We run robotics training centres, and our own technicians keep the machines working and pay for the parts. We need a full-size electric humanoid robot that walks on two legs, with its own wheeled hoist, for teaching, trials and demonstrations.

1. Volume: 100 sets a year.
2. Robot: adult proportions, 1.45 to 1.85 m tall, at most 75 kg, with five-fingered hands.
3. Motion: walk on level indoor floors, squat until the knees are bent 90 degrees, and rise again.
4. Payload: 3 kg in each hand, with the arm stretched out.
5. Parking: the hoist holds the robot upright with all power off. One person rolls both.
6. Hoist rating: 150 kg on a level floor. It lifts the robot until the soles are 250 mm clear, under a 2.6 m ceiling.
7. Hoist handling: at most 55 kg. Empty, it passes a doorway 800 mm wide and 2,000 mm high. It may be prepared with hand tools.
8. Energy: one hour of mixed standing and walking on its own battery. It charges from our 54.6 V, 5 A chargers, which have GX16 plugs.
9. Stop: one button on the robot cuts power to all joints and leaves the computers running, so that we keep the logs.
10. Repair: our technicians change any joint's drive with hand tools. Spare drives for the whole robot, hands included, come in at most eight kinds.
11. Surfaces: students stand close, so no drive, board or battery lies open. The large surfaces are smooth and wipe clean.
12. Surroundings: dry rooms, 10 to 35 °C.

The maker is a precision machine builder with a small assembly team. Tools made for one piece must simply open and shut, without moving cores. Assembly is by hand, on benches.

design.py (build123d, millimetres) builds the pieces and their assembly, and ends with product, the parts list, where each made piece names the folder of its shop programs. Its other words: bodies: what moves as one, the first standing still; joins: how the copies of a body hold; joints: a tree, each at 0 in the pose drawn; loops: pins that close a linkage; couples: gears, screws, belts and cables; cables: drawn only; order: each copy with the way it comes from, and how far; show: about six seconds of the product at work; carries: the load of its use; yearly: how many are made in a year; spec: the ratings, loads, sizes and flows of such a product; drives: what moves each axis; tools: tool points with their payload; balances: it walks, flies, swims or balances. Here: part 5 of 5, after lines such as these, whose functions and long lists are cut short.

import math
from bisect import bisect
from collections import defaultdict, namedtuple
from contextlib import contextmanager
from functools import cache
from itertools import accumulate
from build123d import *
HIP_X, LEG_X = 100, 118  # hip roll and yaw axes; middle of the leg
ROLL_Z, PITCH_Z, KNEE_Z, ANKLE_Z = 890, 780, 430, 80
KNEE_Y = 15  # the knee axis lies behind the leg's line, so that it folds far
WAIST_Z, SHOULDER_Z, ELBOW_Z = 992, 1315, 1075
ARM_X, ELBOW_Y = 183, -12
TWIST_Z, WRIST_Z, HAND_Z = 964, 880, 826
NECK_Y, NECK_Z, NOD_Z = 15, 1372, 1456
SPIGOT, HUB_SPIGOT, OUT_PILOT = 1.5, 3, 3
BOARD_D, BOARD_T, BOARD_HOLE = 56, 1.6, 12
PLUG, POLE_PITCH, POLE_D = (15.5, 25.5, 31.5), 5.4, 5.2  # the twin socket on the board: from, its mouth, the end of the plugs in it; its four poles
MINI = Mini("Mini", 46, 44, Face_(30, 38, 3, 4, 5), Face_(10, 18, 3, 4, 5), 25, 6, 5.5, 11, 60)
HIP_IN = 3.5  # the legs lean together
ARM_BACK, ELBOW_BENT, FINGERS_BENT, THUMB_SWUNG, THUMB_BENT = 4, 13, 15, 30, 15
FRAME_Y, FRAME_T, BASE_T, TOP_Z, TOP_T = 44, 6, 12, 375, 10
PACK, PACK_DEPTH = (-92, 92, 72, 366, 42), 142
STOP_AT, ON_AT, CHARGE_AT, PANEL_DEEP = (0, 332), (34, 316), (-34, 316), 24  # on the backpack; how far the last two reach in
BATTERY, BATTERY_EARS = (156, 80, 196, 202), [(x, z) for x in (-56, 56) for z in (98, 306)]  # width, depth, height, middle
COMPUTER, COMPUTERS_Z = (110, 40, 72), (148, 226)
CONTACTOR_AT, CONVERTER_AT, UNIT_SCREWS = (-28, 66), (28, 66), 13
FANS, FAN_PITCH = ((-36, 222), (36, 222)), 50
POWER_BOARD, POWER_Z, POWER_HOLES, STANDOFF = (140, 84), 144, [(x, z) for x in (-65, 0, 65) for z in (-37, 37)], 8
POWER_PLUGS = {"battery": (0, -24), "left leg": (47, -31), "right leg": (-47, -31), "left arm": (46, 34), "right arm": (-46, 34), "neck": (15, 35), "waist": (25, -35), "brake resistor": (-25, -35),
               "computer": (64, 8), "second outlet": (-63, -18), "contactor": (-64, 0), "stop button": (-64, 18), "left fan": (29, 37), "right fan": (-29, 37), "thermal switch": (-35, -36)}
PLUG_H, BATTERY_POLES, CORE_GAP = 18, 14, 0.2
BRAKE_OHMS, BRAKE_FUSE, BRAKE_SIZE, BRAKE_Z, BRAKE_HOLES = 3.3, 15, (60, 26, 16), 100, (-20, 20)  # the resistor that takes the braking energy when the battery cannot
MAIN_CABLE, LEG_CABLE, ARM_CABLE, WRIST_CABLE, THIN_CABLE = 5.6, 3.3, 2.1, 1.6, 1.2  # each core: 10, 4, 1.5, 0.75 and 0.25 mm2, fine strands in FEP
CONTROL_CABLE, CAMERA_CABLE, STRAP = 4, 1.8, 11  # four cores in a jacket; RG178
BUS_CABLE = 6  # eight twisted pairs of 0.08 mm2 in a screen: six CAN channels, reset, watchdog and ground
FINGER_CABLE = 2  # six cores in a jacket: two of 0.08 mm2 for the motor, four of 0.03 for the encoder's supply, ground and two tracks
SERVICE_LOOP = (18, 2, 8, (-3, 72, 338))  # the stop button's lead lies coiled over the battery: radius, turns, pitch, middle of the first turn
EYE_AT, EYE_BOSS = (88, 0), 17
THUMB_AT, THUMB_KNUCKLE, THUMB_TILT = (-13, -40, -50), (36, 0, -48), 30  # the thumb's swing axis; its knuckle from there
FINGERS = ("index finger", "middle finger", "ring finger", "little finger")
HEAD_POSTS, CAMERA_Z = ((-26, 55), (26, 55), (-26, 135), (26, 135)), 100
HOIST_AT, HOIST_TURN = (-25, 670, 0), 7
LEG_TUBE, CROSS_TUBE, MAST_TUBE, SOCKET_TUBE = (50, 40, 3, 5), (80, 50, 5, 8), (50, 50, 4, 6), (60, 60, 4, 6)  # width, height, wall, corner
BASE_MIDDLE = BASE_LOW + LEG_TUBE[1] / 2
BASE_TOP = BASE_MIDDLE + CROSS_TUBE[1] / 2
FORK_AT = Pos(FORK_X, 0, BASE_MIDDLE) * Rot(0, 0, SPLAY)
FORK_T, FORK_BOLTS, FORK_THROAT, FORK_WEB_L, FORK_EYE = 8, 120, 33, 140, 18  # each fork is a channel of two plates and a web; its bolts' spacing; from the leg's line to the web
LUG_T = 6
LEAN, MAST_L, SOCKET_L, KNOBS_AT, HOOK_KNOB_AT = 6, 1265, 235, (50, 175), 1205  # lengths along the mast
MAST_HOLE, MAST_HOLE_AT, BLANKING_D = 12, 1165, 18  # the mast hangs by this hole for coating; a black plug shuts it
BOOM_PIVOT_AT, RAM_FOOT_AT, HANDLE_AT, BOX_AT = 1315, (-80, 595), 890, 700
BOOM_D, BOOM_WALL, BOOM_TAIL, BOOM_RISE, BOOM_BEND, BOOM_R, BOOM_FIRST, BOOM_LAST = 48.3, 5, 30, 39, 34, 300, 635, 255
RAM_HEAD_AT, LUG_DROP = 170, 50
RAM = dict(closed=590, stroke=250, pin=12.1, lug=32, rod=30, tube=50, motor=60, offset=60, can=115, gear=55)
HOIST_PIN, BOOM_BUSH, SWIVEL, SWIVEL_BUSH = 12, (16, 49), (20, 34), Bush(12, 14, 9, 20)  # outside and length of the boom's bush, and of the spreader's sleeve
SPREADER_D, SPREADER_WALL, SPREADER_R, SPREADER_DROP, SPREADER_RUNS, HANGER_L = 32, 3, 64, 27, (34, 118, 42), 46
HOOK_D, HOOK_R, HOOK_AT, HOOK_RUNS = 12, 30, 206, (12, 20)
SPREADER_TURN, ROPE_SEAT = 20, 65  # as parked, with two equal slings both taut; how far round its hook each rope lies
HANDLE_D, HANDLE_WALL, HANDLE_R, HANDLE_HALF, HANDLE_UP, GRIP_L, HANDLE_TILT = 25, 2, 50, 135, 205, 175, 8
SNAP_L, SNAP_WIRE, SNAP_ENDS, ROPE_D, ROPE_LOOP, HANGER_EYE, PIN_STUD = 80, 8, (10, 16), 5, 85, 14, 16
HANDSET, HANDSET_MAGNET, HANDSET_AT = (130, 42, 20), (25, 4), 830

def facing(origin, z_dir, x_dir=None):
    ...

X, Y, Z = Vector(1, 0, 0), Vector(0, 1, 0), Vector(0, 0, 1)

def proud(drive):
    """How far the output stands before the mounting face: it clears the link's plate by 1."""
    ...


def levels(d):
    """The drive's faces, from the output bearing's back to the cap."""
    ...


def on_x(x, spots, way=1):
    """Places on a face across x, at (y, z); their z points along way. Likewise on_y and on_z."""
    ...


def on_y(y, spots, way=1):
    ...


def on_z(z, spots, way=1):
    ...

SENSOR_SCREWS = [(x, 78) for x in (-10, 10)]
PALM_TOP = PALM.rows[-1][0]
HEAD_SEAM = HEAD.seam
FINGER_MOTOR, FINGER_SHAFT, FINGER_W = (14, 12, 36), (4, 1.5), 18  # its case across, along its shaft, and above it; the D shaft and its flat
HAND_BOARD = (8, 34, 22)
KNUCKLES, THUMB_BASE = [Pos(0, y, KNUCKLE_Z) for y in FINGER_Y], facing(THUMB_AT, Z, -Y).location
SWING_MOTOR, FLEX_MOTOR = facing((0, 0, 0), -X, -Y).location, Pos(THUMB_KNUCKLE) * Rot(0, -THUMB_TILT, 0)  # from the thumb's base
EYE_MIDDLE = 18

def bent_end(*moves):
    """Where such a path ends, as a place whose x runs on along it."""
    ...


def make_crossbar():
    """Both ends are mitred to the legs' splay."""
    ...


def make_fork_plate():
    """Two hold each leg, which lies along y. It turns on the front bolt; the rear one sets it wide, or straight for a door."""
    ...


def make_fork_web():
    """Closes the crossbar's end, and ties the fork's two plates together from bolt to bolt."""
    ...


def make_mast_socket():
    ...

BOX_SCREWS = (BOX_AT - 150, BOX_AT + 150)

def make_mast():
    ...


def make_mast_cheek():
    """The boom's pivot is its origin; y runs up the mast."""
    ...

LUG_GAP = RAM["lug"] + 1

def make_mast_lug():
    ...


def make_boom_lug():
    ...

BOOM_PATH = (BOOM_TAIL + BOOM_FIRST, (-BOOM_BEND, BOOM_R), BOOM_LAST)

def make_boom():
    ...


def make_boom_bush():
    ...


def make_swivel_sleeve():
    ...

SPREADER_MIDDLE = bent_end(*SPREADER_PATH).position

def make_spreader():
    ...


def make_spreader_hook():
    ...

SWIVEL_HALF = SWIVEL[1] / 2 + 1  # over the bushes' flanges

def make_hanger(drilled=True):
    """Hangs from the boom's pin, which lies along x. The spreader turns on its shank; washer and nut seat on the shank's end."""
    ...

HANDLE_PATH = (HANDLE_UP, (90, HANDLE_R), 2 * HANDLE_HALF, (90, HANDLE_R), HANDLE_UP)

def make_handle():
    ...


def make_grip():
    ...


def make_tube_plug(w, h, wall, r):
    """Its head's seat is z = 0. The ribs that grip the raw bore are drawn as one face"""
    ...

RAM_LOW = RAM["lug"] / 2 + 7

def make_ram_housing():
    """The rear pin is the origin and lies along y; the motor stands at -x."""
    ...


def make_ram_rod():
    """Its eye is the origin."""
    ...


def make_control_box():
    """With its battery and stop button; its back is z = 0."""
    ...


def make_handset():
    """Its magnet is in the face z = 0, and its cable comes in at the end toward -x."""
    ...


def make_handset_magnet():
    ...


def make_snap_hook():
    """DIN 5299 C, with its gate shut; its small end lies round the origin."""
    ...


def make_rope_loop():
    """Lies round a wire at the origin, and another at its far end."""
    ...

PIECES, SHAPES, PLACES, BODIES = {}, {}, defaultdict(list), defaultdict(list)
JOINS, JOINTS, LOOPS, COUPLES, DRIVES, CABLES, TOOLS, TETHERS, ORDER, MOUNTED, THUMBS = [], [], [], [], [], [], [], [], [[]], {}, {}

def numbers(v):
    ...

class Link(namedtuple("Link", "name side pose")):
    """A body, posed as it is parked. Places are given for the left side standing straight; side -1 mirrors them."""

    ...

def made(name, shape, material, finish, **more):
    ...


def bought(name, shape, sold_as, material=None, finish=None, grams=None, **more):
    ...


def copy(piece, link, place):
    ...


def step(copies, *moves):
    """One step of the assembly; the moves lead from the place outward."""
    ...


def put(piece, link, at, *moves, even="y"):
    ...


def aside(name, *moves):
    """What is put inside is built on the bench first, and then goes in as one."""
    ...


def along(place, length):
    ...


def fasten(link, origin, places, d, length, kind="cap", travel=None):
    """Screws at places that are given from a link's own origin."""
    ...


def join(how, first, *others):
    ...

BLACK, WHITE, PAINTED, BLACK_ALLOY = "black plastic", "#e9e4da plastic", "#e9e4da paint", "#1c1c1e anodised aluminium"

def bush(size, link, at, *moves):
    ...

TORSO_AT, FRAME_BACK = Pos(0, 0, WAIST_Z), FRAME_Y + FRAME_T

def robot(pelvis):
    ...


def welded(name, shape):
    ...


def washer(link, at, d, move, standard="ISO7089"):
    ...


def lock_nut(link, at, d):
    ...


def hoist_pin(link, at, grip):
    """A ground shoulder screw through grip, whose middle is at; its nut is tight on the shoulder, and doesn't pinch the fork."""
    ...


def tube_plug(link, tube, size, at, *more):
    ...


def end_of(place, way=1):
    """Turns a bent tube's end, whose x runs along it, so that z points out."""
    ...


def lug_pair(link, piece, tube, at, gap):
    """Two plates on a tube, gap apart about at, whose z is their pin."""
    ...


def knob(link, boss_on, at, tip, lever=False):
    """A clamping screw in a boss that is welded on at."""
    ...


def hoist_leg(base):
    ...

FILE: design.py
def hoist(base, eyes):
    """A patient lift; eyes are the places that its straps go to."""
    half_mast = MAST_TUBE[0] / 2
    mast_at = Pos(0, 0, BASE_TOP) * Rot(-LEAN, 0, 0)
    across = lambda at: at * facing((0, 0, 0), X, Y).location  # z across the hoist, y up
    bar = put(welded("Crossbar", make_crossbar), base, across(Pos(0, 0, BASE_MIDDLE)), Z * 50)
    for s in (1, -1):
        side = base._replace(side=s)
        web = put(welded("Fork web", make_fork_web), side, across(FORK_AT * Pos(-FORK_THROAT - FORK_T / 2, 0, 0)), X * 20)
        plates = [put(welded("Fork plate", make_fork_plate), side, FORK_AT * Pos(0, 0, t * (CROSS_TUBE[1] + FORK_T) / 2), Z * t * 20, even="z") for t in (1, -1)]
        join("weld", bar, web, *plates)
        join("weld", web, *plates)
    socket = put(welded("Mast socket", make_mast_socket), base, mast_at, Z * 20)
    join("weld", bar, socket)
    knobs = [knob(base, socket, mast_at * on_x(s * SOCKET_TUBE[0] / 2, [(0, z)], s)[0], SOCKET_TUBE[0] / 2 - half_mast, s > 0 and z == KNOBS_AT[1]) for s in (1, -1) for z in KNOBS_AT]
    for s in (1, -1):
        hoist_leg(base._replace(side=s))

    pivot, foot = mast_at * Pos(0, 0, BOOM_PIVOT_AT), mast_at * Pos(0, *RAM_FOOT_AT)
    handle_at = mast_at * Pos(0, half_mast + HANDLE_D / 2, HANDLE_AT) * Rot(-HANDLE_TILT, 0, 0) * facing((-HANDLE_HALF - HANDLE_R, 0, HANDLE_UP + HANDLE_R), X, -Z).location
    with aside("mast", base.way(along(mast_at, SOCKET_L + 20))):
        mast = put(welded("Mast", make_mast), base, mast_at)
        lug_pair(base, welded("Mast cheek", make_mast_cheek), mast, across(pivot), MAST_TUBE[0])
        knobs.append(knob(base, "Mast cheek-1", mast_at * on_x(half_mast + LUG_T, [(0, HOOK_KNOB_AT)])[0], 0))
        lug_pair(base, welded("Mast lug", make_mast_lug), mast, across(foot * Rot(90, 0, 0)), LUG_GAP)
        handle = put(welded("Handle", make_handle), base, handle_at, Y * 20)
        join("weld", mast, handle)
        tube_plug(base, mast, MAST_TUBE, mast_at * Pos(0, 0, MAST_L))
        blank = bought("Blanking plug", lambda: make_tube_plug(BLANKING_D, BLANKING_D, (BLANKING_D - MAST_HOLE) / 2, BLANKING_D / 2), f"ribbed blanking plug for a {MAST_HOLE} mm hole", "LDPE", BLACK, 2)
        join("press", mast, put(blank, base, mast_at * on_x(half_mast, [(0, MAST_HOLE_AT)])[0], X * 20))
        for end in (end_of(handle_at, -1), end_of(handle_at * bent_end(*HANDLE_PATH))):
            join("press", handle, put(bought("Grip", make_grip, f"foam grip {HANDLE_D} x {GRIP_L}", "foam", "black rubber", 25), base, end, along(end, GRIP_L + 10)))
    for piece, link, at, move in knobs:
        put(piece, link, at, move)
    put(bought("Hoist control box", make_control_box, "hoist control box with 24 V 2.9 Ah battery, charger and stop button", "ABS and lead cells", "#dcd8d0 plastic", 3200),
        base, mast_at * facing((0, half_mast, BOX_AT), Y, -X).location, Y * 20)
    fasten(base, mast_at, on_y(half_mast + 4, [(0, z) for z in BOX_SCREWS]), 4, 10)
    sold, at = "two-button handset with magnet, 24 V", base.place(mast_at * on_x(half_mast, [(0, HANDSET_AT)])[0])
    _, magnet = step([copy(bought("Handset", make_handset, sold, "ABS", "#dcd8d0 plastic", 75), base, at),
                      copy(bought("Handset magnet", make_handset_magnet, sold, "neodymium magnet", "nickel", 15), base, at)], base.way(X * 20))
    join("magnet", magnet, mast)

    rise = math.radians(BOOM_RISE)
    boom_at = facing(pivot.position, (0, math.sin(rise), math.cos(rise)), (0, -math.cos(rise), math.sin(rise))).location * Pos(-BOOM_TAIL, 0, 0)
    tip = boom_at * bent_end(*BOOM_PATH)
    head, hang = (p * facing((0, 0, -LUG_DROP), Y, X).location for p in (boom_at * Pos(BOOM_TAIL + RAM_HEAD_AT, 0, 0), tip * Pos(-32, 0, 0)))
    boom, _ = base.hinge("hoist boom", "boom", pivot.position, -X)
    with aside("boom", base.way(Z * 90)):
        tube = put(welded("Boom", make_boom), boom, boom_at)
        for at in (head, hang):
            lug_pair(boom, welded("Boom lug", make_boom_lug), tube, at, LUG_GAP)
        for end in (end_of(boom_at, -1), end_of(tip)):
            tube_plug(boom, tube, (BOOM_D, BOOM_D, BOOM_WALL, BOOM_D / 2), end)
        join("press", tube, put(made("Boom bush", make_boom_bush, "phosphor bronze", "bronze"), boom, across(pivot), X * 55))
    hoist_pin(base, across(pivot), MAST_TUBE[0] + 2 * LUG_T)

    line = (head.position - foot.position).normalized()
    housing, _ = base.hinge("ram foot", "ram housing", foot.position, X)
    rod, length = housing._replace(name="ram rod"), (head.position - foot.position).length
    travel = [round(RAM["closed"] + v - length) for v in (0, RAM["stroke"])]
    JOINTS.append({"name": "hoist ram", "type": "slide", "on": housing.name, "moves": rod.name, "at": numbers(base.point(foot.position + line * RAM["closed"] / 2)), "axis": numbers(base.way(line)), "range": travel})
    LOOPS.append({"between": [rod.name, boom.name], "at": numbers(base.point(head.position)), "axis": numbers(base.way(X))})
    sold = f"linear actuator 24 V 10000 N, stroke {RAM['stroke']}, self-locking, with limit switches and bushed eyes"
    ram = step([copy(bought("Ram housing", make_ram_housing, sold, "aluminium and steel", "#dcd8d0 paint", 2700), housing, base.place(facing(foot.position, line, line.cross(X)).location)),
                copy(bought("Ram rod", make_ram_rod, sold, "steel", "chrome", 900), rod, base.place(facing(head.position, line, line.cross(X)).location))], base.way(-Y * 90))
    DRIVES.append({"joint": "hoist ram", "by": ram, "rated": 10000, "peak": 10000, "speed": 8, "brake": True})
    hoist_pin(base, across(foot), LUG_GAP + 2 * LUG_T)
    hoist_pin(boom, head, LUG_GAP + 2 * LUG_T)

    centre, straps = Pos(hang.position - Z * HANGER_L) * Rot(0, 0, SPREADER_TURN), []
    hanger, _ = boom.hinge("spreader swing", "hanger", hang.position, X, slack=True)
    spreader, _ = hanger.hinge("spreader swivel", "spreader", centre.position, Z, after={"hoist ram": travel[1] // 2})  # swings all round once the boom is above the head
    with aside("spreader", base.way(-Z * 50)):
        bar_at = centre * Pos(-SPREADER_MIDDLE)
        tube = put(welded("Spreader", make_spreader), spreader, bar_at)
        for s in (1, -1):
            hook_at = centre * facing((s * HOOK_AT, 0, -SPREADER_MIDDLE.Z - SPREADER_D / 2), X * s, -Z).location
            hook = put(welded("Spreader hook", make_spreader_hook), spreader, hook_at, -Z * 20)
            join("weld", tube, hook)
            tube_plug(spreader, tube, (SPREADER_D, SPREADER_D, SPREADER_WALL, SPREADER_D / 2), centre * facing((s * SPREADER_MIDDLE.X, 0, -SPREADER_MIDDLE.Z), X * s).location, Z * 40)
            straps.append((hook, base.place(hook_at * bent_end(HOOK_RUNS[0], (ROPE_SEAT, HOOK_R))), eyes[s]))
        sleeve_ = put(welded("Swivel sleeve", make_swivel_sleeve), spreader, centre, Z * 40)
        join("weld", tube, sleeve_)
        join("press", sleeve_, *(bush(SWIVEL_BUSH, spreader, centre * on_z(s * SWIVEL_HALF, [(0, 0)], -s)[0], Z * s * 15) for s in (1, -1)))
        put(made("Hanger", make_hanger, "steel C45", "#ece8df paint"), hanger, Pos(hang.position), Z * 60)
        lock_nut(hanger, washer(hanger, centre * on_z(-SWIVEL_HALF, [(0, 0)], -1)[0], 10, -Z * 20, "ISO7093"), 10)
    hoist_pin(boom, hang, LUG_GAP + 2 * LUG_T)

    for hook, wire, eye in straps:
        pull, axis = (eye - wire.position).normalized(), Plane(wire).x_dir
        down = (pull - axis * pull.dot(axis)).normalized()
        bight = wire.position + down * (ROPE_LOOP + SNAP_ENDS[0])
        pull = (eye - bight).normalized()
        snap, = step(copy(bought("Snap hook", make_snap_hook, f"snap hook DIN 5299 C {SNAP_WIRE} x {SNAP_L}", "steel", "blackened steel", 65), spreader,
                          facing(bight, pull, axis - pull * pull.dot(axis)).location), X * 40)
        loop = copy(bought("Rope loop", make_rope_loop, f"spliced polyester rope loop {ROPE_D} mm, 5 kN", "rope", "#d9d2c4 fabric", 8, flexible=True), spreader, facing(wire.position, down, down.cross(axis)).location)
        ORDER[-1].append({"put": [loop], "in_place": "tied"})
        join("linked", loop, hook, snap)
        TETHERS.append((bight + pull * (SNAP_L - SNAP_WIRE - SNAP_ENDS[0]), eye))
    return spreader, housing


# The feet stand flat on the floor, so the pelvis lies a little lower than with straight legs
SAG = (Pos(HIP_X, 0, ROLL_Z) * Rot(0, HIP_IN, 0) * Pos(LEG_X - HIP_X, 0, ANKLE_Z - ROLL_Z)).position.Z - ANKLE_Z
PELVIS_LINK = Link("pelvis", 0, Pos(0, 0, -SAG))
HOIST_LINK = PELVIS_LINK._replace(pose=Pos(HOIST_AT) * Rot(0, 0, HOIST_TURN))
TORSO_LINK, NECK_LINK, HEAD_LINK, LEGS, ARMS = robot(PELVIS_LINK)
SPREADER_LINK, RAM_LINK = hoist(HOIST_LINK, {s: TORSO_LINK.point((s * EYE_AT[0], EYE_AT[1], WAIST_Z + TOP_Z + TOP_T + EYE_BOSS + EYE_MIDDLE)) for s in (1, -1)})


# ---------------------------------------------------------------- cables
LEG_LOOP = ((46, -19.5, 7), (33, -31.5, 11), (18, -26, 12), (7.5, -9.5, 13.5))  # over a driver board, from a socket to the bore
ARM_LOOP = ((44.5, -19.5, 6.5), (26.5, -28, 10), (13.5, -15, 10), (5.5, -5.5, 9.5))
TURN_LOOP = ((39, -4.5, 12), (33, -3, 18.5), (20, -2.5, 16), (9, -1.5, 11))
ELBOW_LOOP = ((46, 20, 1), (34, 27.5, 5), (16.5, 14.5, 9), (5.5, 4.5, 8.5))
Station = namedtuple("Station", "link point way across", defaults=(None, None))  # across: the way that a pair's cores lie side by side


def run(link, *points):
    """Stations of a cable on one link, given for the left side standing straight."""
    return [Station(link, Vector(p)) for p in points]


def aimed(link, point, way, across=None):
    return [Station(link, Vector(point), Vector(way), across)]


def backward(stations):
    return [s._replace(way=s.way and -s.way) for s in stations[::-1]]


def from_place(link, place, across=None):
    return aimed(link, place.position, along(place, 1), across)


def board_of(joint):
    d, case, _, seat = MOUNTED[joint]
    return case, seat * Pos(0, 0, levels(d).board) * Rot(180, 0, 0)


def socket(joint, n):
    """Leaves one (1 or -1) of a drive's two sockets."""
    d, case, _, seat = MOUNTED[joint]
    if d is MINI:
        return from_place(case, seat * Pos(MINI.od / 2 - 6, n * 3.5, -32.5) * Rot(0, 90, 0))
    return from_place(case, board_of(joint)[1] * Pos(PLUG[2], n * POLE_PITCH, POLE_D / 2) * Rot(0, 90, 0), Plane(seat).y_dir)


def hollow_shaft(joint, off=0, across=(None, None)):
    """From the back of a drive to its output."""
    d, case, out, seat = MOUNTED[joint]
    back, front = (3 - MINI.length, proud(d)) if d is MINI else (levels(d).board - 1.5, proud(d) + OUT_PILOT)
    return from_place(case, seat * Pos(0, off, back), across[0]) + from_place(out, seat * Pos(0, off, front), across[1])


def through_drive(joint, loop, across=None):
    """From one of a drive's sockets, in a loop flat over its cap, and through its bore."""
    (case, board), (x, y, _) = board_of(joint), loop[-1]
    *round_cap, last = ((board * Pos(p)).position for p in loop)
    inward = (board * Pos(-x, -y, 0)).position - board.position
    flat = along(board, 1).cross(inward)
    return socket(joint, 1 if y > 0 else -1) + run(case, *round_cap) + aimed(case, last, inward, flat) + hollow_shaft(joint, 0, (flat, across))


def cable(d, *stretches, finish="black rubber", shifts=(0,)):
    """Where a station has no direction, the cable runs on the circle through it and its neighbours.
    Its cores lie shifts aside; they twist evenly between the stations that say how they lie, or else lie across the sharpest bend."""
    stations = [s for stretch in stretches for s in stretch]
    points = [s.link.point(s.point) for s in stations]
    chords = [b - a for a, b in zip(points, points[1:])]
    ways = [(s.link.way(s.way) if s.way else sum((c / c.dot(c) for c in chords[k - 1:k + 1]), Vector())).normalized() for k, s in enumerate(stations)]
    bends, lengths = [way.cross(c) / c.dot(c) for way, c in zip(ways, chords)], [0, *accumulate(c.length for c in chords)]
    sharpest = max(range(len(bends)), key=lambda k: bends[k].length)
    given = {k: s.link.way(s.across) for k, s in enumerate(stations) if s.across} or {sharpest: bends[sharpest]}
    carried, turns = [facing((0, 0, 0), ways[0]).x_dir], []
    for before, way, c in zip(ways, ways[1:], chords):
        mean = before + way + c.normalized() * 0.1
        carried.append((carried[-1] - mean * (carried[-1].dot(way) / mean.dot(way))).normalized())
    for k, v in given.items():
        turn = math.atan2(v.dot(ways[k].cross(carried[k])), v.dot(carried[k]))
        turns.append((lengths[k], turns[-1][1] + math.remainder(turn - turns[-1][1], math.pi) if turns else turn))
    turns, across = [(-1, turns[0][1]), *turns, (lengths[-1] + 1, turns[-1][1])], []
    for length, way, v in zip(lengths, ways, carried):
        (s0, t0), (s1, t1) = next(span for span in zip(turns, turns[1:]) if span[1][0] >= length)
        turn = t0 + (t1 - t0) * (length - s0) / (s1 - s0)
        across.append(v * math.cos(turn) + way.cross(v) * math.sin(turn))
    for shift in shifts:
        CABLES.append({"d": d, "finish": finish, "through": [[s.link.name, numbers(p + v * shift), numbers(way)] for s, p, v, way in zip(stations, points, across, ways)]})


def pair(d, *stretches):
    """Supply and return, side by side."""
    cable(d, *stretches, shifts=[s * (d + CORE_GAP) / 2 for s in (1, -1)])


def power_plug(link, name, beside=0):
    """Rises straight out of its plug on the power board."""
    x, z = POWER_PLUGS[name]
    return [s for rise in (0, PLUG_H) for s in aimed(link, (x + beside, -FRAME_BACK - STANDOFF - BOARD_T - rise, WAIST_Z + POWER_Z + z), -Y)]


def leg_cables(side):
    torso, pelvis, (hip, fork, thigh, shin) = TORSO_LINK._replace(side=side), PELVIS_LINK._replace(side=side), LEGS[side]
    roll, yaw, pitch, knee, upper, lower = (("left ", "right ")[side < 0] + j for j in ("hip roll", "hip yaw", "hip pitch", "knee crank", "upper ankle crank", "lower ankle crank"))
    board = board_of(roll)[1]
    under_hood = [s for at, way in (((59.5, 4, -57), Z), ((59, 4, -7), Z), ((48.5, 5, 3.4), -X)) for s in from_place(pelvis, board * facing(at, way).location, Plane(board).y_dir)]
    pair(LEG_CABLE, power_plug(torso, "left leg"), run(torso, (36, -95, 1063), (35, -94, 1058)), aimed(torso, (32, -62, 1010), -Z, X),  # hangs free from here, with slack for the waist
         aimed(pelvis, (22, -30, 880), Y, X), aimed(pelvis, (8, 67, 900), Y), *(aimed(pelvis, p, (10, 1, 5)) for p in ((20, 80, 907), (38, 82, 917))), under_hood, backward(socket(roll, 1)))
    pair(LEG_CABLE, through_drive(roll, LEG_LOOP), run(hip, (73, 43, 887), (32, 26, 899)), backward(socket(yaw, 1)))
    pair(LEG_CABLE, through_drive(yaw, LEG_LOOP, Y), aimed(fork, (HIP_X - 10, 0, PITCH_Z + 59), -X, Y), run(fork, (61, 6, 838), (53, 29, 829), (58, 50, 802), (60, 44, 777)), backward(socket(pitch, 1)))
    pair(LEG_CABLE, through_drive(pitch, LEG_LOOP), run(thigh, (172, -11, 767), (165, -47, 730), (128, -67, 708), (118, -69, 703), (60, -52, 667), (60, -43, 639), (58, -36, 608), (56, -16, 600)), backward(socket(knee, 1)))
    pair(LEG_CABLE, socket(knee, -1), run(thigh, (75, 10, 523), (77, 12, 500)), *(aimed(link, (LEG_X - 39.5, KNEE_Y, KNEE_Z + z), -Z, Y) for link, z in ((thigh, 26), (shin, -26))),
         run(shin, (78, -13, 369), (76, -17, 347), (78, -20, 302)), backward(socket(upper, 1)))
    pair(LEG_CABLE, socket(upper, -1), run(shin, (79, -36, 293), (79, -36, 286)), backward(socket(lower, 1)))


def arm_cables(side):
    torso, (shoulder, upper, elbow, forearm, lower, wrist, hand) = TORSO_LINK._replace(side=side), ARMS[side]
    pitch, roll, yaw, bend, twist, wrist_pitch, wrist_roll = (("left ", "right ")[side < 0] + j for j in ("shoulder pitch", "shoulder roll", "arm yaw", "elbow", "forearm twist", "wrist pitch", "wrist roll"))
    pair(ARM_CABLE, power_plug(torso, "left arm"), run(torso, (46, -87, 1244), (48, -82, 1258), (50, -75, 1274)), backward(socket(pitch, 1)))
    pair(ARM_CABLE, through_drive(pitch, ARM_LOOP), run(shoulder, (142, 61, 1347)), backward(through_drive(roll, ARM_LOOP)))
    pair(ARM_CABLE, socket(roll, 1), run(upper, (206, -25, 1268), (192, -30, 1249), (188, -37, 1240)), backward(socket(yaw, 1)))
    pair(ARM_CABLE, through_drive(yaw, TURN_LOOP), backward(socket(bend, -1)))
    pair(ARM_CABLE, through_drive(bend, ELBOW_LOOP), run(forearm, (235, 9, 1055), (233, 13, 1049), (205, 33, 1026)), backward(socket(twist, 1)))
    pair(WRIST_CABLE, socket(twist, -1), run(forearm, (175, 30, 1026)), hollow_shaft(twist), run(lower, (168, -7, 920)), backward(socket(wrist_pitch, 1)))
    pair(WRIST_CABLE, socket(wrist_pitch, -1), run(lower, (160, -4, 932), (156, 17, 905)), aimed(lower, (ARM_X - 29.6, 4, WRIST_Z + 4), -Y - Z, Y - Z), hollow_shaft(wrist_pitch, 0, (Y - Z, None)), run(wrist, (226, -19, 867)), backward(socket(wrist_roll, 1)))
    palm = Pos(ARM_X, 0, HAND_Z)
    top, lead = palm.position + Vector(0, 2, PALM_TOP - 3), Pos(0, 0, FINGER_MOTOR[2])
    pair(WRIST_CABLE, socket(wrist_roll, -1), run(wrist, (180, -51, 859)), hollow_shaft(wrist_roll), run(hand, (145, 46, 809)), aimed(hand, top - Y * 10, -Z))
    for y, knuckle in zip((-8, -3, 4, 10), KNUCKLES):
        cable(FINGER_CABLE, aimed(hand, top + Vector(0, y, -HAND_BOARD[2]), -Z), backward(from_place(hand, palm * knuckle * lead)))
    base, thumb_base = THUMBS[side], palm * THUMB_BASE
    cable(FINGER_CABLE, from_place(hand, thumb_base * SWING_MOTOR * lead), aimed(hand, palm.position + Vector(-HAND_BOARD[0] / 2, 3, THUMB_AT[2]), X))
    cable(FINGER_CABLE, from_place(base, thumb_base * FLEX_MOTOR * lead), from_place(base, thumb_base * facing((9, 0, -13), -X).location), run(hand, (176, -34, 762), (181, -20, 761)),
          aimed(hand, top + Vector(0, -13, -HAND_BOARD[2]), Z))

def trunk_cables():
    torso, red = TORSO_LINK, "red rubber"
    on = lambda x, y, z, way: aimed(torso, (x, y, WAIST_Z + z), way)
    plug = lambda *where: backward(power_plug(torso, *where))
    pack, front, (cx, cz), (vx, vz) = BATTERY[3] - BATTERY[2] / 2, FRAME_Y - 40, CONTACTOR_AT, CONVERTER_AT
    side, (low, high) = COMPUTER[0] / 2, COMPUTERS_Z
    cable(MAIN_CABLE, on(-4, 76, pack, -Z), run(torso, (-2, 38, 1070), (10, 0, 1083), (24, -45, 1058), (0, -47, 1041)), on(cx + 9, front, cz - 10, Y), finish=red)
    cable(MAIN_CABLE, on(cx - 9, front, cz - 10, -Y), run(torso, (-35, -62, 1046), (-25, -96, 1066)), plug("battery", -BATTERY_POLES / 2), finish=red)
    cable(MAIN_CABLE, on(4, 76, pack, -Z), run(torso, (3, 44, 1066), (-3, -41, 1052), (-2, -97, 1066)), plug("battery", BATTERY_POLES / 2))
    cable(CONTROL_CABLE, on(-4, 64, pack, -Z), run(torso, (-4, 32, 1079), (-1, 4, 1101), (-66, -29, 1102), (-83, -64, 1083), (-68, -94, 1100)), plug("second outlet"))
    pair(ARM_CABLE, on(4, 62, pack, -Z), run(torso, (1, 34, 1079), (1, 5, 1082), (12, -21, 1065)), on(vx - 8, front, vz - 12, Y))
    pair(ARM_CABLE, on(vx + 18, 20, vz + 10, X), run(torso, (79, 19, 1091)), on(side, 20, low - 26, -X))
    cable(BUS_CABLE, on(side, 30, low, X), run(torso, (89, -10, 1139), (91, -78, 1188), (73, -99, 1173)), plug("computer"))
    cable(CONTROL_CABLE, on(side, 30, low + 22, X), run(torso, (78, 30, 1179)), on(side, 30, high - 22, -X))
    cable(CONTROL_CABLE, on(cx - 18, 16, cz + 12, -X), run(torso, (-87, -34, 1087), (-85, -77, 1095), (-67, -93, 1129)), plug("contactor"))
    pair(ARM_CABLE, on(BRAKE_HOLES[0] / 2, BRAKE_SIZE[2] / 2 - FRAME_Y, BRAKE_Z - BRAKE_SIZE[1] / 2, -Z), run(torso, (-27, -72, 1056), (-29, -98, 1081)), plug("brake resistor"))
    pair(THIN_CABLE, on(6 - BRAKE_SIZE[0] / 2, BRAKE_SIZE[2] / 2 - FRAME_Y, BRAKE_Z - BRAKE_SIZE[1] / 2, -Z), run(torso, (-34, -68, 1064), (-37, -92, 1083)), plug("thermal switch"))
    # the backpack's three leads let it come 150 back, well clear of the battery, where a hand reaches their plugs
    radius, turns, pitch, (x, y, z) = SERVICE_LOOP
    coil = [(Pos(x - pitch * k / 4, y, WAIST_Z + z) * Rot(-90 * k, 0, 0) * Pos(0, 0, -radius)).position for k in range(4 * turns + 1)]
    cable(CONTROL_CABLE, on(STOP_AT[0], PACK_DEPTH - 34, STOP_AT[1], -Y), aimed(torso, coil[0], -Y), run(torso, *coil[1:-1]), aimed(torso, coil[-1], -Y),
          run(torso, (-20, 30, 1306), (-26, -7, 1297), (-50, -74, 1258), (-57, -97, 1215), (-61, -101, 1181)), plug("stop button"))
    for (x, z), d in ((ON_AT, WRIST_CABLE), (CHARGE_AT, ARM_CABLE)):
        door = torso._replace(side=1 if x > 0 else -1)
        pair(d, aimed(door, (abs(x), PACK_DEPTH - PANEL_DEEP, WAIST_Z + z), -Y), run(door, (37, 72, 1311), (66, 60, 1339), (69, 103, 1334)), aimed(door, (54, 116, WAIST_Z + pack + BATTERY[2]), -Z))
    for (x, z), name in zip(FANS, ("right fan", "left fan")):
        pair(THIN_CABLE, on(x, -FRAME_BACK - 12, z - 30, -Z), run(torso._replace(side=1 if x > 0 else -1), (63, -92, 1182), (41, -103, 1178)), plug(name))
    pair(ARM_CABLE, power_plug(torso, "waist"), run(torso, (13, -90, 1054), (6, -46, 1038)), backward(through_drive("waist yaw", ARM_LOOP)))
    pair(ARM_CABLE, socket("waist yaw", 1), aimed(PELVIS_LINK, (0, -58, ROLL_Z + SENSOR_SCREWS[0][1] - 11), Z))
    pair(ARM_CABLE, power_plug(torso, "neck"), run(torso, (0, -62, 1291), (0, -57, 1299), (0, -48, 1311)), backward(socket("neck yaw", 1)))
    pair(WRIST_CABLE, socket("neck yaw", -1), run(torso, (2, -21, 1315)), hollow_shaft("neck yaw", 1.5), run(NECK_LINK, (17, 11, 1420)), backward(socket("neck pitch", 1)))
    cable(CAMERA_CABLE, on(0, 30, COMPUTERS_Z[1] + COMPUTER[2] / 2, Z), run(torso, (0, 19, 1301)), hollow_shaft("neck yaw", -1.4),
          *(aimed(link, (30, NECK_Y, NOD_Z + z), Z) for link, z in ((NECK_LINK, -14), (HEAD_LINK, 14))), run(HEAD_LINK, (14, 15, 1516)), aimed(HEAD_LINK, (8, NECK_Y + HEAD_SEAM - 3, NOD_Z + CAMERA_Z), -Y))


def hoist_cables():
    mast = HOIST_LINK._replace(pose=HOIST_LINK.pose * Pos(0, 0, BASE_TOP) * Rot(-LEAN, 0, 0))
    ram, low = RAM_LINK._replace(pose=PLACES["Ram housing"][0]), BOX_AT - 135
    cable(6, aimed(mast, (34, 62, low), -Z), run(mast, (42, 46, low - 60), (46, -30, low - 85), (20, -125, low - 45)), aimed(ram, (-RAM["offset"], 0, RAM_LOW), Z), finish="grey rubber")
    cable(5, aimed(mast, (36, 84, low), -Z), run(mast, (70, 90, low - 90), (150, 90, low - 70), (205, 80, low + 20), (150, 66, low + 110), (65, 25, low + 185)),
          aimed(mast, ((MAST_TUBE[0] + HANDSET[2]) / 2, 0, HANDSET_AT), Z), finish="#cfc8bc rubber")
    for hook, eye in TETHERS:
        way = (eye - hook).normalized()
        cable(STRAP, aimed(SPREADER_LINK._replace(pose=Location()), hook + way * SNAP_WIRE / 2, way), aimed(TORSO_LINK._replace(pose=Location()), eye - way * 18, way), finish="#4a1512 fabric")


for side_ in (1, -1):
    leg_cables(side_)
    arm_cables(side_)
trunk_cables()
hoist_cables()


def copies(name):
    shape = SHAPES[name]()
    return [place * shape for place in PLACES[name]]


if __name__ == "__main__":
    assembly = Compound(children=[
        *copies("Pelvis plate"),  # Pelvis plate
        *copies("Dowel 4x12"),  # Dowel 4x12
        *copies("Waist bracket"),  # Waist bracket
        *copies("Screw M5x16"),  # Screw M5x16
        *copies("Medium gear housing"),  # Medium gear housing
        *copies("Medium roller bearing outer"),  # Medium roller bearing outer
        *copies("Medium roller bearing inner"),  # Medium roller bearing inner
        *copies("Medium output seal"),  # Medium output seal
        *copies("Medium output hub"),  # Medium output hub
        *copies("Dowel 5x24"),  # Dowel 5x24
        *copies("Dowel 3x8"),  # Dowel 3x8
        *copies("Medium pin ring"),  # Medium pin ring
        *copies("Medium disc carrier"),  # Medium disc carrier
        *copies("Medium eccentric"),  # Medium eccentric
        *copies("Medium motor housing"),  # Medium motor housing
        *copies("Bearing 6802 outer"),  # Bearing 6802 outer
        *copies("Bearing 6802 inner"),  # Bearing 6802 inner
        *copies("Medium rotor shaft"),  # Medium rotor shaft
        *copies("Medium stator"),  # Medium stator
        *copies("Medium windings"),  # Medium windings
        *copies("Medium rotor"),  # Medium rotor
        *copies("Medium end shield"),  # Medium end shield
        *copies("Wave washer"),  # Wave washer
        *copies("Screw M3x40"),  # Screw M3x40
        *copies("Medium cable tube"),  # Medium cable tube
        *copies("Rotor encoder disc"),  # Rotor encoder disc
        *copies("Thermal pad"),  # Thermal pad
        *copies("Driver board"),  # Driver board
        *copies("Drive plug"),  # Drive plug
        *copies("Output encoder disc"),  # Output encoder disc
        *copies("Drive cap"),  # Drive cap
        *copies("Screw M2.5x10"),  # Screw M2.5x10
        *copies("Screw M3x10"),  # Screw M3x10
        *copies("Inertial sensor"),  # Inertial sensor
        *copies("Screw M3x16"),  # Screw M3x16
        *copies("Roll hood"),  # Roll hood
        *copies("Large gear housing"),  # Large gear housing
        *copies("Large roller bearing outer"),  # Large roller bearing outer
        *copies("Large roller bearing inner"),  # Large roller bearing inner
        *copies("Large output seal"),  # Large output seal
        *copies("Large output hub"),  # Large output hub
        *copies("Dowel 6x28"),  # Dowel 6x28
        *copies("Dowel 4x10"),  # Dowel 4x10
        *copies("Large pin ring"),  # Large pin ring
        *copies("Large disc carrier"),  # Large disc carrier
        *copies("Large eccentric"),  # Large eccentric
        *copies("Large motor housing"),  # Large motor housing
        *copies("Large rotor shaft"),  # Large rotor shaft
        *copies("Large stator"),  # Large stator
        *copies("Large windings"),  # Large windings
        *copies("Large rotor"),  # Large rotor
        *copies("Large end shield"),  # Large end shield
        *copies("Screw M4x50"),  # Screw M4x50
        *copies("Large cable tube"),  # Large cable tube
        *copies("Screw M3x6"),  # Screw M3x6
        *copies("Screw M4x12"),  # Screw M4x12
        *copies("Roll bracket"),  # Roll bracket
        *copies("Grommet 14 x 7"),  # Grommet 14 x 7
        *copies("Screw M5x30"),  # Screw M5x30
        *copies("Hip gear housing"),  # Hip gear housing
        *copies("Hip roller bearing outer"),  # Hip roller bearing outer
        *copies("Hip roller bearing inner"),  # Hip roller bearing inner
        *copies("Hip output seal"),  # Hip output seal
        *copies("Hip output hub"),  # Hip output hub
        *copies("Hip pin ring"),  # Hip pin ring
        *copies("Hip disc carrier"),  # Hip disc carrier
        *copies("Hip eccentric"),  # Hip eccentric
        *copies("Hip motor housing"),  # Hip motor housing
        *copies("Hip rotor shaft"),  # Hip rotor shaft
        *copies("Hip stator"),  # Hip stator
        *copies("Hip windings"),  # Hip windings
        *copies("Hip rotor"),  # Hip rotor
        *copies("Hip end shield"),  # Hip end shield
        *copies("Screw M4x40"),  # Screw M4x40
        *copies("Hip cable tube"),  # Hip cable tube
        *copies("Yaw bracket"),  # Yaw bracket
        *copies("Screw M6x30"),  # Screw M6x30
        *copies("Hip hood"),  # Hip hood
        *copies("Left thigh frame"),  # Left thigh frame
        *copies("Knee crank"),  # Knee crank
        *copies("Crank pin"),  # Crank pin
        *copies("Knee block"),  # Knee block
        *copies("Bush 15"),  # Bush 15
        *copies("Dowel 6x16"),  # Dowel 6x16
        *copies("Screw M5x20"),  # Screw M5x20
        *copies("Shin frame"),  # Shin frame
        *copies("Shin pin"),  # Shin pin
        *copies("Bush 10"),  # Bush 10
        *copies("Ankle cross"),  # Ankle cross
        *copies("Pivot screw 10"),  # Pivot screw 10
        *copies("Ankle bracket"),  # Ankle bracket
        *copies("Foot plate"),  # Foot plate
        *copies("Screw M5x12"),  # Screw M5x12
        *copies("Sole"),  # Sole
        *copies("Roll pin"),  # Roll pin
        *copies("Small gear housing"),  # Small gear housing
        *copies("Small roller bearing outer"),  # Small roller bearing outer
        *copies("Small roller bearing inner"),  # Small roller bearing inner
        *copies("Small output seal"),  # Small output seal
        *copies("Small output hub"),  # Small output hub
        *copies("Dowel 4x24"),  # Dowel 4x24
        *copies("Small pin ring"),  # Small pin ring
        *copies("Small disc carrier"),  # Small disc carrier
        *copies("Small eccentric"),  # Small eccentric
        *copies("Small motor housing"),  # Small motor housing
        *copies("Small rotor shaft"),  # Small rotor shaft
        *copies("Small stator"),  # Small stator
        *copies("Small windings"),  # Small windings
        *copies("Small rotor"),  # Small rotor
        *copies("Small end shield"),  # Small end shield
        *copies("Small cable tube"),  # Small cable tube
        *copies("Ankle crank"),  # Ankle crank
        *copies("Screw M3x20"),  # Screw M3x20
        *copies("Front shin cover"),  # Front shin cover
        *copies("Insert M3"),  # Insert M3
        *copies("Standoff 55"),  # Standoff 55
        *copies("Screw M3x12"),  # Screw M3x12
        *copies("Long tie rod"),  # Long tie rod
        *copies("Lock nut M6"),  # Lock nut M6
        *copies("Rod end"),  # Rod end
        *copies("Rod end ball"),  # Rod end ball
        *copies("Button screw M6x25"),  # Button screw M6x25
        *copies("Short tie rod"),  # Short tie rod
        *copies("Back shin cover"),  # Back shin cover
        *copies("Screw M3x8"),  # Screw M3x8
        *copies("Toe cap"),  # Toe cap
        *copies("Heel cap"),  # Heel cap
        *copies("Knee pin"),  # Knee pin
        *copies("Knee washer"),  # Knee washer
        *copies("Button screw M6x12"),  # Button screw M6x12
        *copies("Knee rod"),  # Knee rod
        *copies("Rod bush"),  # Rod bush
        *copies("Left inner thigh cover"),  # Left inner thigh cover
        *copies("Left thigh cover"),  # Left thigh cover
        *copies("Left hip cap"),  # Left hip cap
        *copies("Right thigh frame"),  # Right thigh frame
        *copies("Right inner thigh cover"),  # Right inner thigh cover
        *copies("Right thigh cover"),  # Right thigh cover
        *copies("Right hip cap"),  # Right hip cap
        *copies("Torso base"),  # Torso base
        *copies("Grommet 14 x 4.5"),  # Grommet 14 x 4.5
        *copies("Screw M4x25"),  # Screw M4x25
        *copies("Back plate"),  # Back plate
        *copies("Motion computer"),  # Motion computer
        *copies("Vision computer"),  # Vision computer
        *copies("Contactor"),  # Contactor
        *copies("Converter"),  # Converter
        *copies("Countersunk screw M3x10"),  # Countersunk screw M3x10
        *copies("Shoulder plate"),  # Shoulder plate
        *copies("Top plate"),  # Top plate
        *copies("Mini actuator case"),  # Mini actuator case
        *copies("Mini actuator output"),  # Mini actuator output
        *copies("Button screw M3x8"),  # Button screw M3x8
        *copies("Screw M4x16"),  # Screw M4x16
        *copies("Front plate"),  # Front plate
        *copies("Fan frame"),  # Fan frame
        *copies("Fan rotor"),  # Fan rotor
        *copies("Brake resistor"),  # Brake resistor
        *copies("Standoff 8"),  # Standoff 8
        *copies("Power board"),  # Power board
        *copies("Shoulder bracket"),  # Shoulder bracket
        *copies("Upper arm frame"),  # Upper arm frame
        *copies("Front arm cover"),  # Front arm cover
        *copies("Standoff 65"),  # Standoff 65
        *copies("Back arm cover"),  # Back arm cover
        *copies("Left elbow bracket"),  # Left elbow bracket
        *copies("Screw M3x25"),  # Screw M3x25
        *copies("Left elbow cover"),  # Left elbow cover
        *copies("Left forearm frame"),  # Left forearm frame
        *copies("Forearm cover"),  # Forearm cover
        *copies("Spar"),  # Spar
        *copies("Grommet 10 x 3.5"),  # Grommet 10 x 3.5
        *copies("Button screw M3x10"),  # Button screw M3x10
        *copies("Left wrist link"),  # Left wrist link
        *copies("Front sleeve"),  # Front sleeve
        *copies("Back sleeve"),  # Back sleeve
        *copies("Tapping screw 2.9x19"),  # Tapping screw 2.9x19
        *copies("Left palm"),  # Left palm
        *copies("Palm pad"),  # Palm pad
        *copies("Finger lever"),  # Finger lever
        *copies("Dowel 3x18"),  # Dowel 3x18
        *copies("Finger tip"),  # Finger tip
        *copies("Finger pad"),  # Finger pad
        *copies("Finger link"),  # Finger link
        *copies("Dowel 2x8"),  # Dowel 2x8
        *copies("Finger"),  # Finger
        *copies("Finger motor"),  # Finger motor
        *copies("Finger motor shaft"),  # Finger motor shaft
        *copies("Screw M2.5x8"),  # Screw M2.5x8
        *copies("Dowel 2x12"),  # Dowel 2x12
        *copies("Thumb base"),  # Thumb base
        *copies("Thumb lever"),  # Thumb lever
        *copies("Hand controller"),  # Hand controller
        *copies("Hand bracket"),  # Hand bracket
        *copies("Tapping screw 2.9x13"),  # Tapping screw 2.9x13
        *copies("Right elbow bracket"),  # Right elbow bracket
        *copies("Right elbow cover"),  # Right elbow cover
        *copies("Right forearm frame"),  # Right forearm frame
        *copies("Right wrist link"),  # Right wrist link
        *copies("Right palm"),  # Right palm
        *copies("Grommet 10 x 6"),  # Grommet 10 x 6
        *copies("Head frame"),  # Head frame
        *copies("Collar"),  # Collar
        *copies("Camera"),  # Camera
        *copies("Visor"),  # Visor
        *copies("Helmet"),  # Helmet
        *copies("Front pelvis cover"),  # Front pelvis cover
        *copies("Stud M3x10"),  # Stud M3x10
        *copies("Pillar"),  # Pillar
        *copies("Back pelvis cover"),  # Back pelvis cover
        *copies("Chest cover"),  # Chest cover
        *copies("Standoff 40"),  # Standoff 40
        *copies("Front waist cover"),  # Front waist cover
        *copies("Tapping screw 2.9x16"),  # Tapping screw 2.9x16
        *copies("Back cover"),  # Back cover
        *copies("Back waist cover"),  # Back waist cover
        *copies("Battery"),  # Battery
        *copies("Screw M4x10"),  # Screw M4x10
        *copies("Backpack"),  # Backpack
        *copies("Panel nut"),  # Panel nut
        *copies("Stop button"),  # Stop button
        *copies("On-off button"),  # On-off button
        *copies("Charging socket"),  # Charging socket
        *copies("Eye bolt"),  # Eye bolt
        *copies("Crossbar"),  # Crossbar
        *copies("Fork web"),  # Fork web
        *copies("Fork plate"),  # Fork plate
        *copies("Mast socket"),  # Mast socket
        *copies("Knob boss"),  # Knob boss
        *copies("Star knob"),  # Star knob
        *copies("Clamping lever"),  # Clamping lever
        *copies("Hoist leg"),  # Hoist leg
        *copies("Leg sleeve"),  # Leg sleeve
        *copies("Tube plug 50 x 40"),  # Tube plug 50 x 40
        *copies("Rivet nut"),  # Rivet nut
        *copies("Castor stem"),  # Castor stem
        *copies("Castor hood"),  # Castor hood
        *copies("Castor wheels"),  # Castor wheels
        *copies("Braked castor stem"),  # Braked castor stem
        *copies("Braked castor hood"),  # Braked castor hood
        *copies("Braked castor wheels"),  # Braked castor wheels
        *copies("Bolt M12x90"),  # Bolt M12x90
        *copies("Washer M12"),  # Washer M12
        *copies("Lock nut M12"),  # Lock nut M12
        *copies("Mast"),  # Mast
        *copies("Mast cheek"),  # Mast cheek
        *copies("Mast lug"),  # Mast lug
        *copies("Handle"),  # Handle
        *copies("Tube plug 50 x 50"),  # Tube plug 50 x 50
        *copies("Blanking plug"),  # Blanking plug
        *copies("Grip"),  # Grip
        *copies("Hoist control box"),  # Hoist control box
        *copies("Handset"),  # Handset
        *copies("Handset magnet"),  # Handset magnet
        *copies("Boom"),  # Boom
        *copies("Boom lug"),  # Boom lug
        *copies("Tube plug 48.3"),  # Tube plug 48.3
        *copies("Boom bush"),  # Boom bush
        *copies("Shoulder screw 12x65"),  # Shoulder screw 12x65
        *copies("Washer M10"),  # Washer M10
        *copies("Lock nut M10"),  # Lock nut M10
        *copies("Ram housing"),  # Ram housing
        *copies("Ram rod"),  # Ram rod
        *copies("Shoulder screw 12x45"),  # Shoulder screw 12x45
        *copies("Spreader"),  # Spreader
        *copies("Spreader hook"),  # Spreader hook
        *copies("Tube plug 32"),  # Tube plug 32
        *copies("Swivel sleeve"),  # Swivel sleeve
        *copies("Bush 12"),  # Bush 12
        *copies("Hanger"),  # Hanger
        *copies("Large washer M10"),  # Large washer M10
        *copies("Snap hook"),  # Snap hook
        *copies("Rope loop"),  # Rope loop
    ])


def moves(hand, angles):
    return {f"{hand} {joint}": angle for joint, angle in angles.items()}


def stride(leg_up, other, turn):
    return {**moves(leg_up, LEG_UP), **moves(leg_up, {"shoulder pitch": -20}), **moves(other, {"shoulder pitch": 35}), "waist yaw": turn, "neck yaw": -2 * turn}


LEG_UP = {"hip roll": 6, "hip yaw": 10, "hip pitch": 50, "knee": 72, "ankle pitch": -22, "ankle roll": -6}
LEG_DOWN, ARM_READY = dict.fromkeys(LEG_UP, 0), {"shoulder roll": 18, "elbow": 45}
WAVE = {"shoulder pitch": 65, "shoulder roll": 30, "arm yaw": 25, "elbow": 85, "forearm twist": 60, "wrist pitch": 20, "wrist roll": 20, **dict.fromkeys(FINGERS, -FINGERS_BENT), "thumb swing": -THUMB_SWUNG, "thumb": -THUMB_BENT}
HOLD = {"shoulder pitch": 20, "arm yaw": 15, "elbow": 70, "forearm twist": -45, "wrist pitch": -15, "wrist roll": -15, **dict.fromkeys(FINGERS[1:], 50), "thumb swing": 90 - THUMB_SWUNG}
SHOW = [({"hoist ram": -5, **moves("left", ARM_READY), **moves("right", ARM_READY), "neck pitch": 15}, 0.7),
        (stride("left", "right", 10), 0.9),
        ({**moves("left", LEG_DOWN), "waist yaw": 0}, 0.7),
        (stride("right", "left", -10), 0.9),
        ({**moves("right", LEG_DOWN), "waist yaw": 0, "neck yaw": 0, "neck pitch": 0}, 0.7),
        ({**moves("right", WAVE), **moves("left", HOLD), "neck pitch": -10}, 1.2),
        ({"right arm yaw": -25, "right wrist roll": -20}, 0.5),
        ({"right arm yaw": 25, "right wrist roll": 20}, 0.5)]

product = {
    "name": "Full-size electric humanoid robot with its wheeled hoist",
    "yearly": 100,
    "pieces": PIECES,
    "bodies": dict(BODIES),
    "joins": JOINS,
    "joints": JOINTS,
    "loops": LOOPS,
    "couples": COUPLES,
    "drives": DRIVES,
    "tools": TOOLS,
    "balances": True,
    # Rails. 48 V drives: battery (15 Ah, 100 A, 200 A peak, 100 A fuse) > contactor (100 A) > power board, 66 A at hard work, to six fused chains: legs 50 A each, arms 20, waist 15, neck 10.
    #   A leg takes 47 A with all six motors at their rating and 132 A with all at their peak; its sockets bear 50 and 150 A, and its fuse 150 A for a second.
    #   The battery's second outlet (10 A) > converter (12 V, 10 A) > both computers (4.2 A) > camera (0.2 A, over its coaxial lead).
    #   The same outlet, or the bus > the power board's own 12 V (1 A) and 5 V > both fans (0.35 A), the contactor's coil (0.3 A), the supervisor and the brake chopper.
    #   12, 5 and 3.3 V on each driver board: its own converters (0.25 A). The on-off button and the charging socket (54.6 V, 5 A) each have a pair to the battery's protection board.
    # Stop. One contact of the button lies in series with the coil, the other in the enable input of the battery's main outlet; the computers stay on.
    #   The supervisor closes the contactor only on a reset from the motion computer, after its mirror contact has shown it open and 4.7 ohms have charged the bus.
    #   Above 58 V the chopper switches the brake resistor on (3.3 ohms, 1 kW for a second). Its branch has a fuse of its own, 15 A, for its 1.5 mm2 pair.
    #   The supervisor drops the contactor if the chopper conducts with the bus under 56 V; the resistor's thermal switch lies in series with the coil too.
    # Chains are pairs of supply and return (legs 4 mm2, arms, waist and neck 1.5, wrists 0.75) from socket to socket; the motion computer has one CAN channel for each, with 120 ohms at both ends.
    #   All six channels, reset, watchdog and ground reach the power board's 15-pole socket in one cable of eight pairs.
    #   A thin CAN pair lies in each pair's groove and is not drawn
    #   Each length is threaded through its bore before the next link goes on, and gets its second plug then; the order lists no cables
    #   Leg: hip roll > hip yaw > hip pitch > knee > upper ankle > lower ankle. Waist: waist yaw > inertial sensor. Neck: yaw > pitch.
    #   Arm: shoulder pitch > shoulder roll > arm yaw > elbow > forearm twist > wrist pitch > wrist roll > hand controller > a six-core lead to each of six finger motors and its encoder.
    # Motors. Each of the 21 frameless motors is soldered to the driver board under its cap (12.5 A, 35 A peak), which also reads its thermistor, the bus and its rotor's and output's encoder discs.
    #   Each bridge switches at 40 kHz on its own DC link, 100 uF of ceramics at 48 V, behind a 58 V suppressor diode.
    #   The eight miniature actuators have driver and encoders inside. No joint has a brake. The camera's lead has MMCX plugs, 3.5 across, which pass the neck's bore.
    # Hoist. 24 V, 10 A: the control box's battery > its stop button > the ram, by the grey cable; the pale cable comes from the handset.
    "cables": CABLES,
    "order": ORDER[0],
    "show": [{"move": move, "seconds": seconds} for move, seconds in SHOW],
    "carries": [{"on": ["Spreader hook-1", "Spreader hook-2"], "newtons": 1470}],  # on a level floor; on a slope of 10 degrees the hoist stands with the robot, and with 110 kg at most
    "spec": {"grams": 104000},  # an estimate: the robot 60 kg, the hoist 44
}
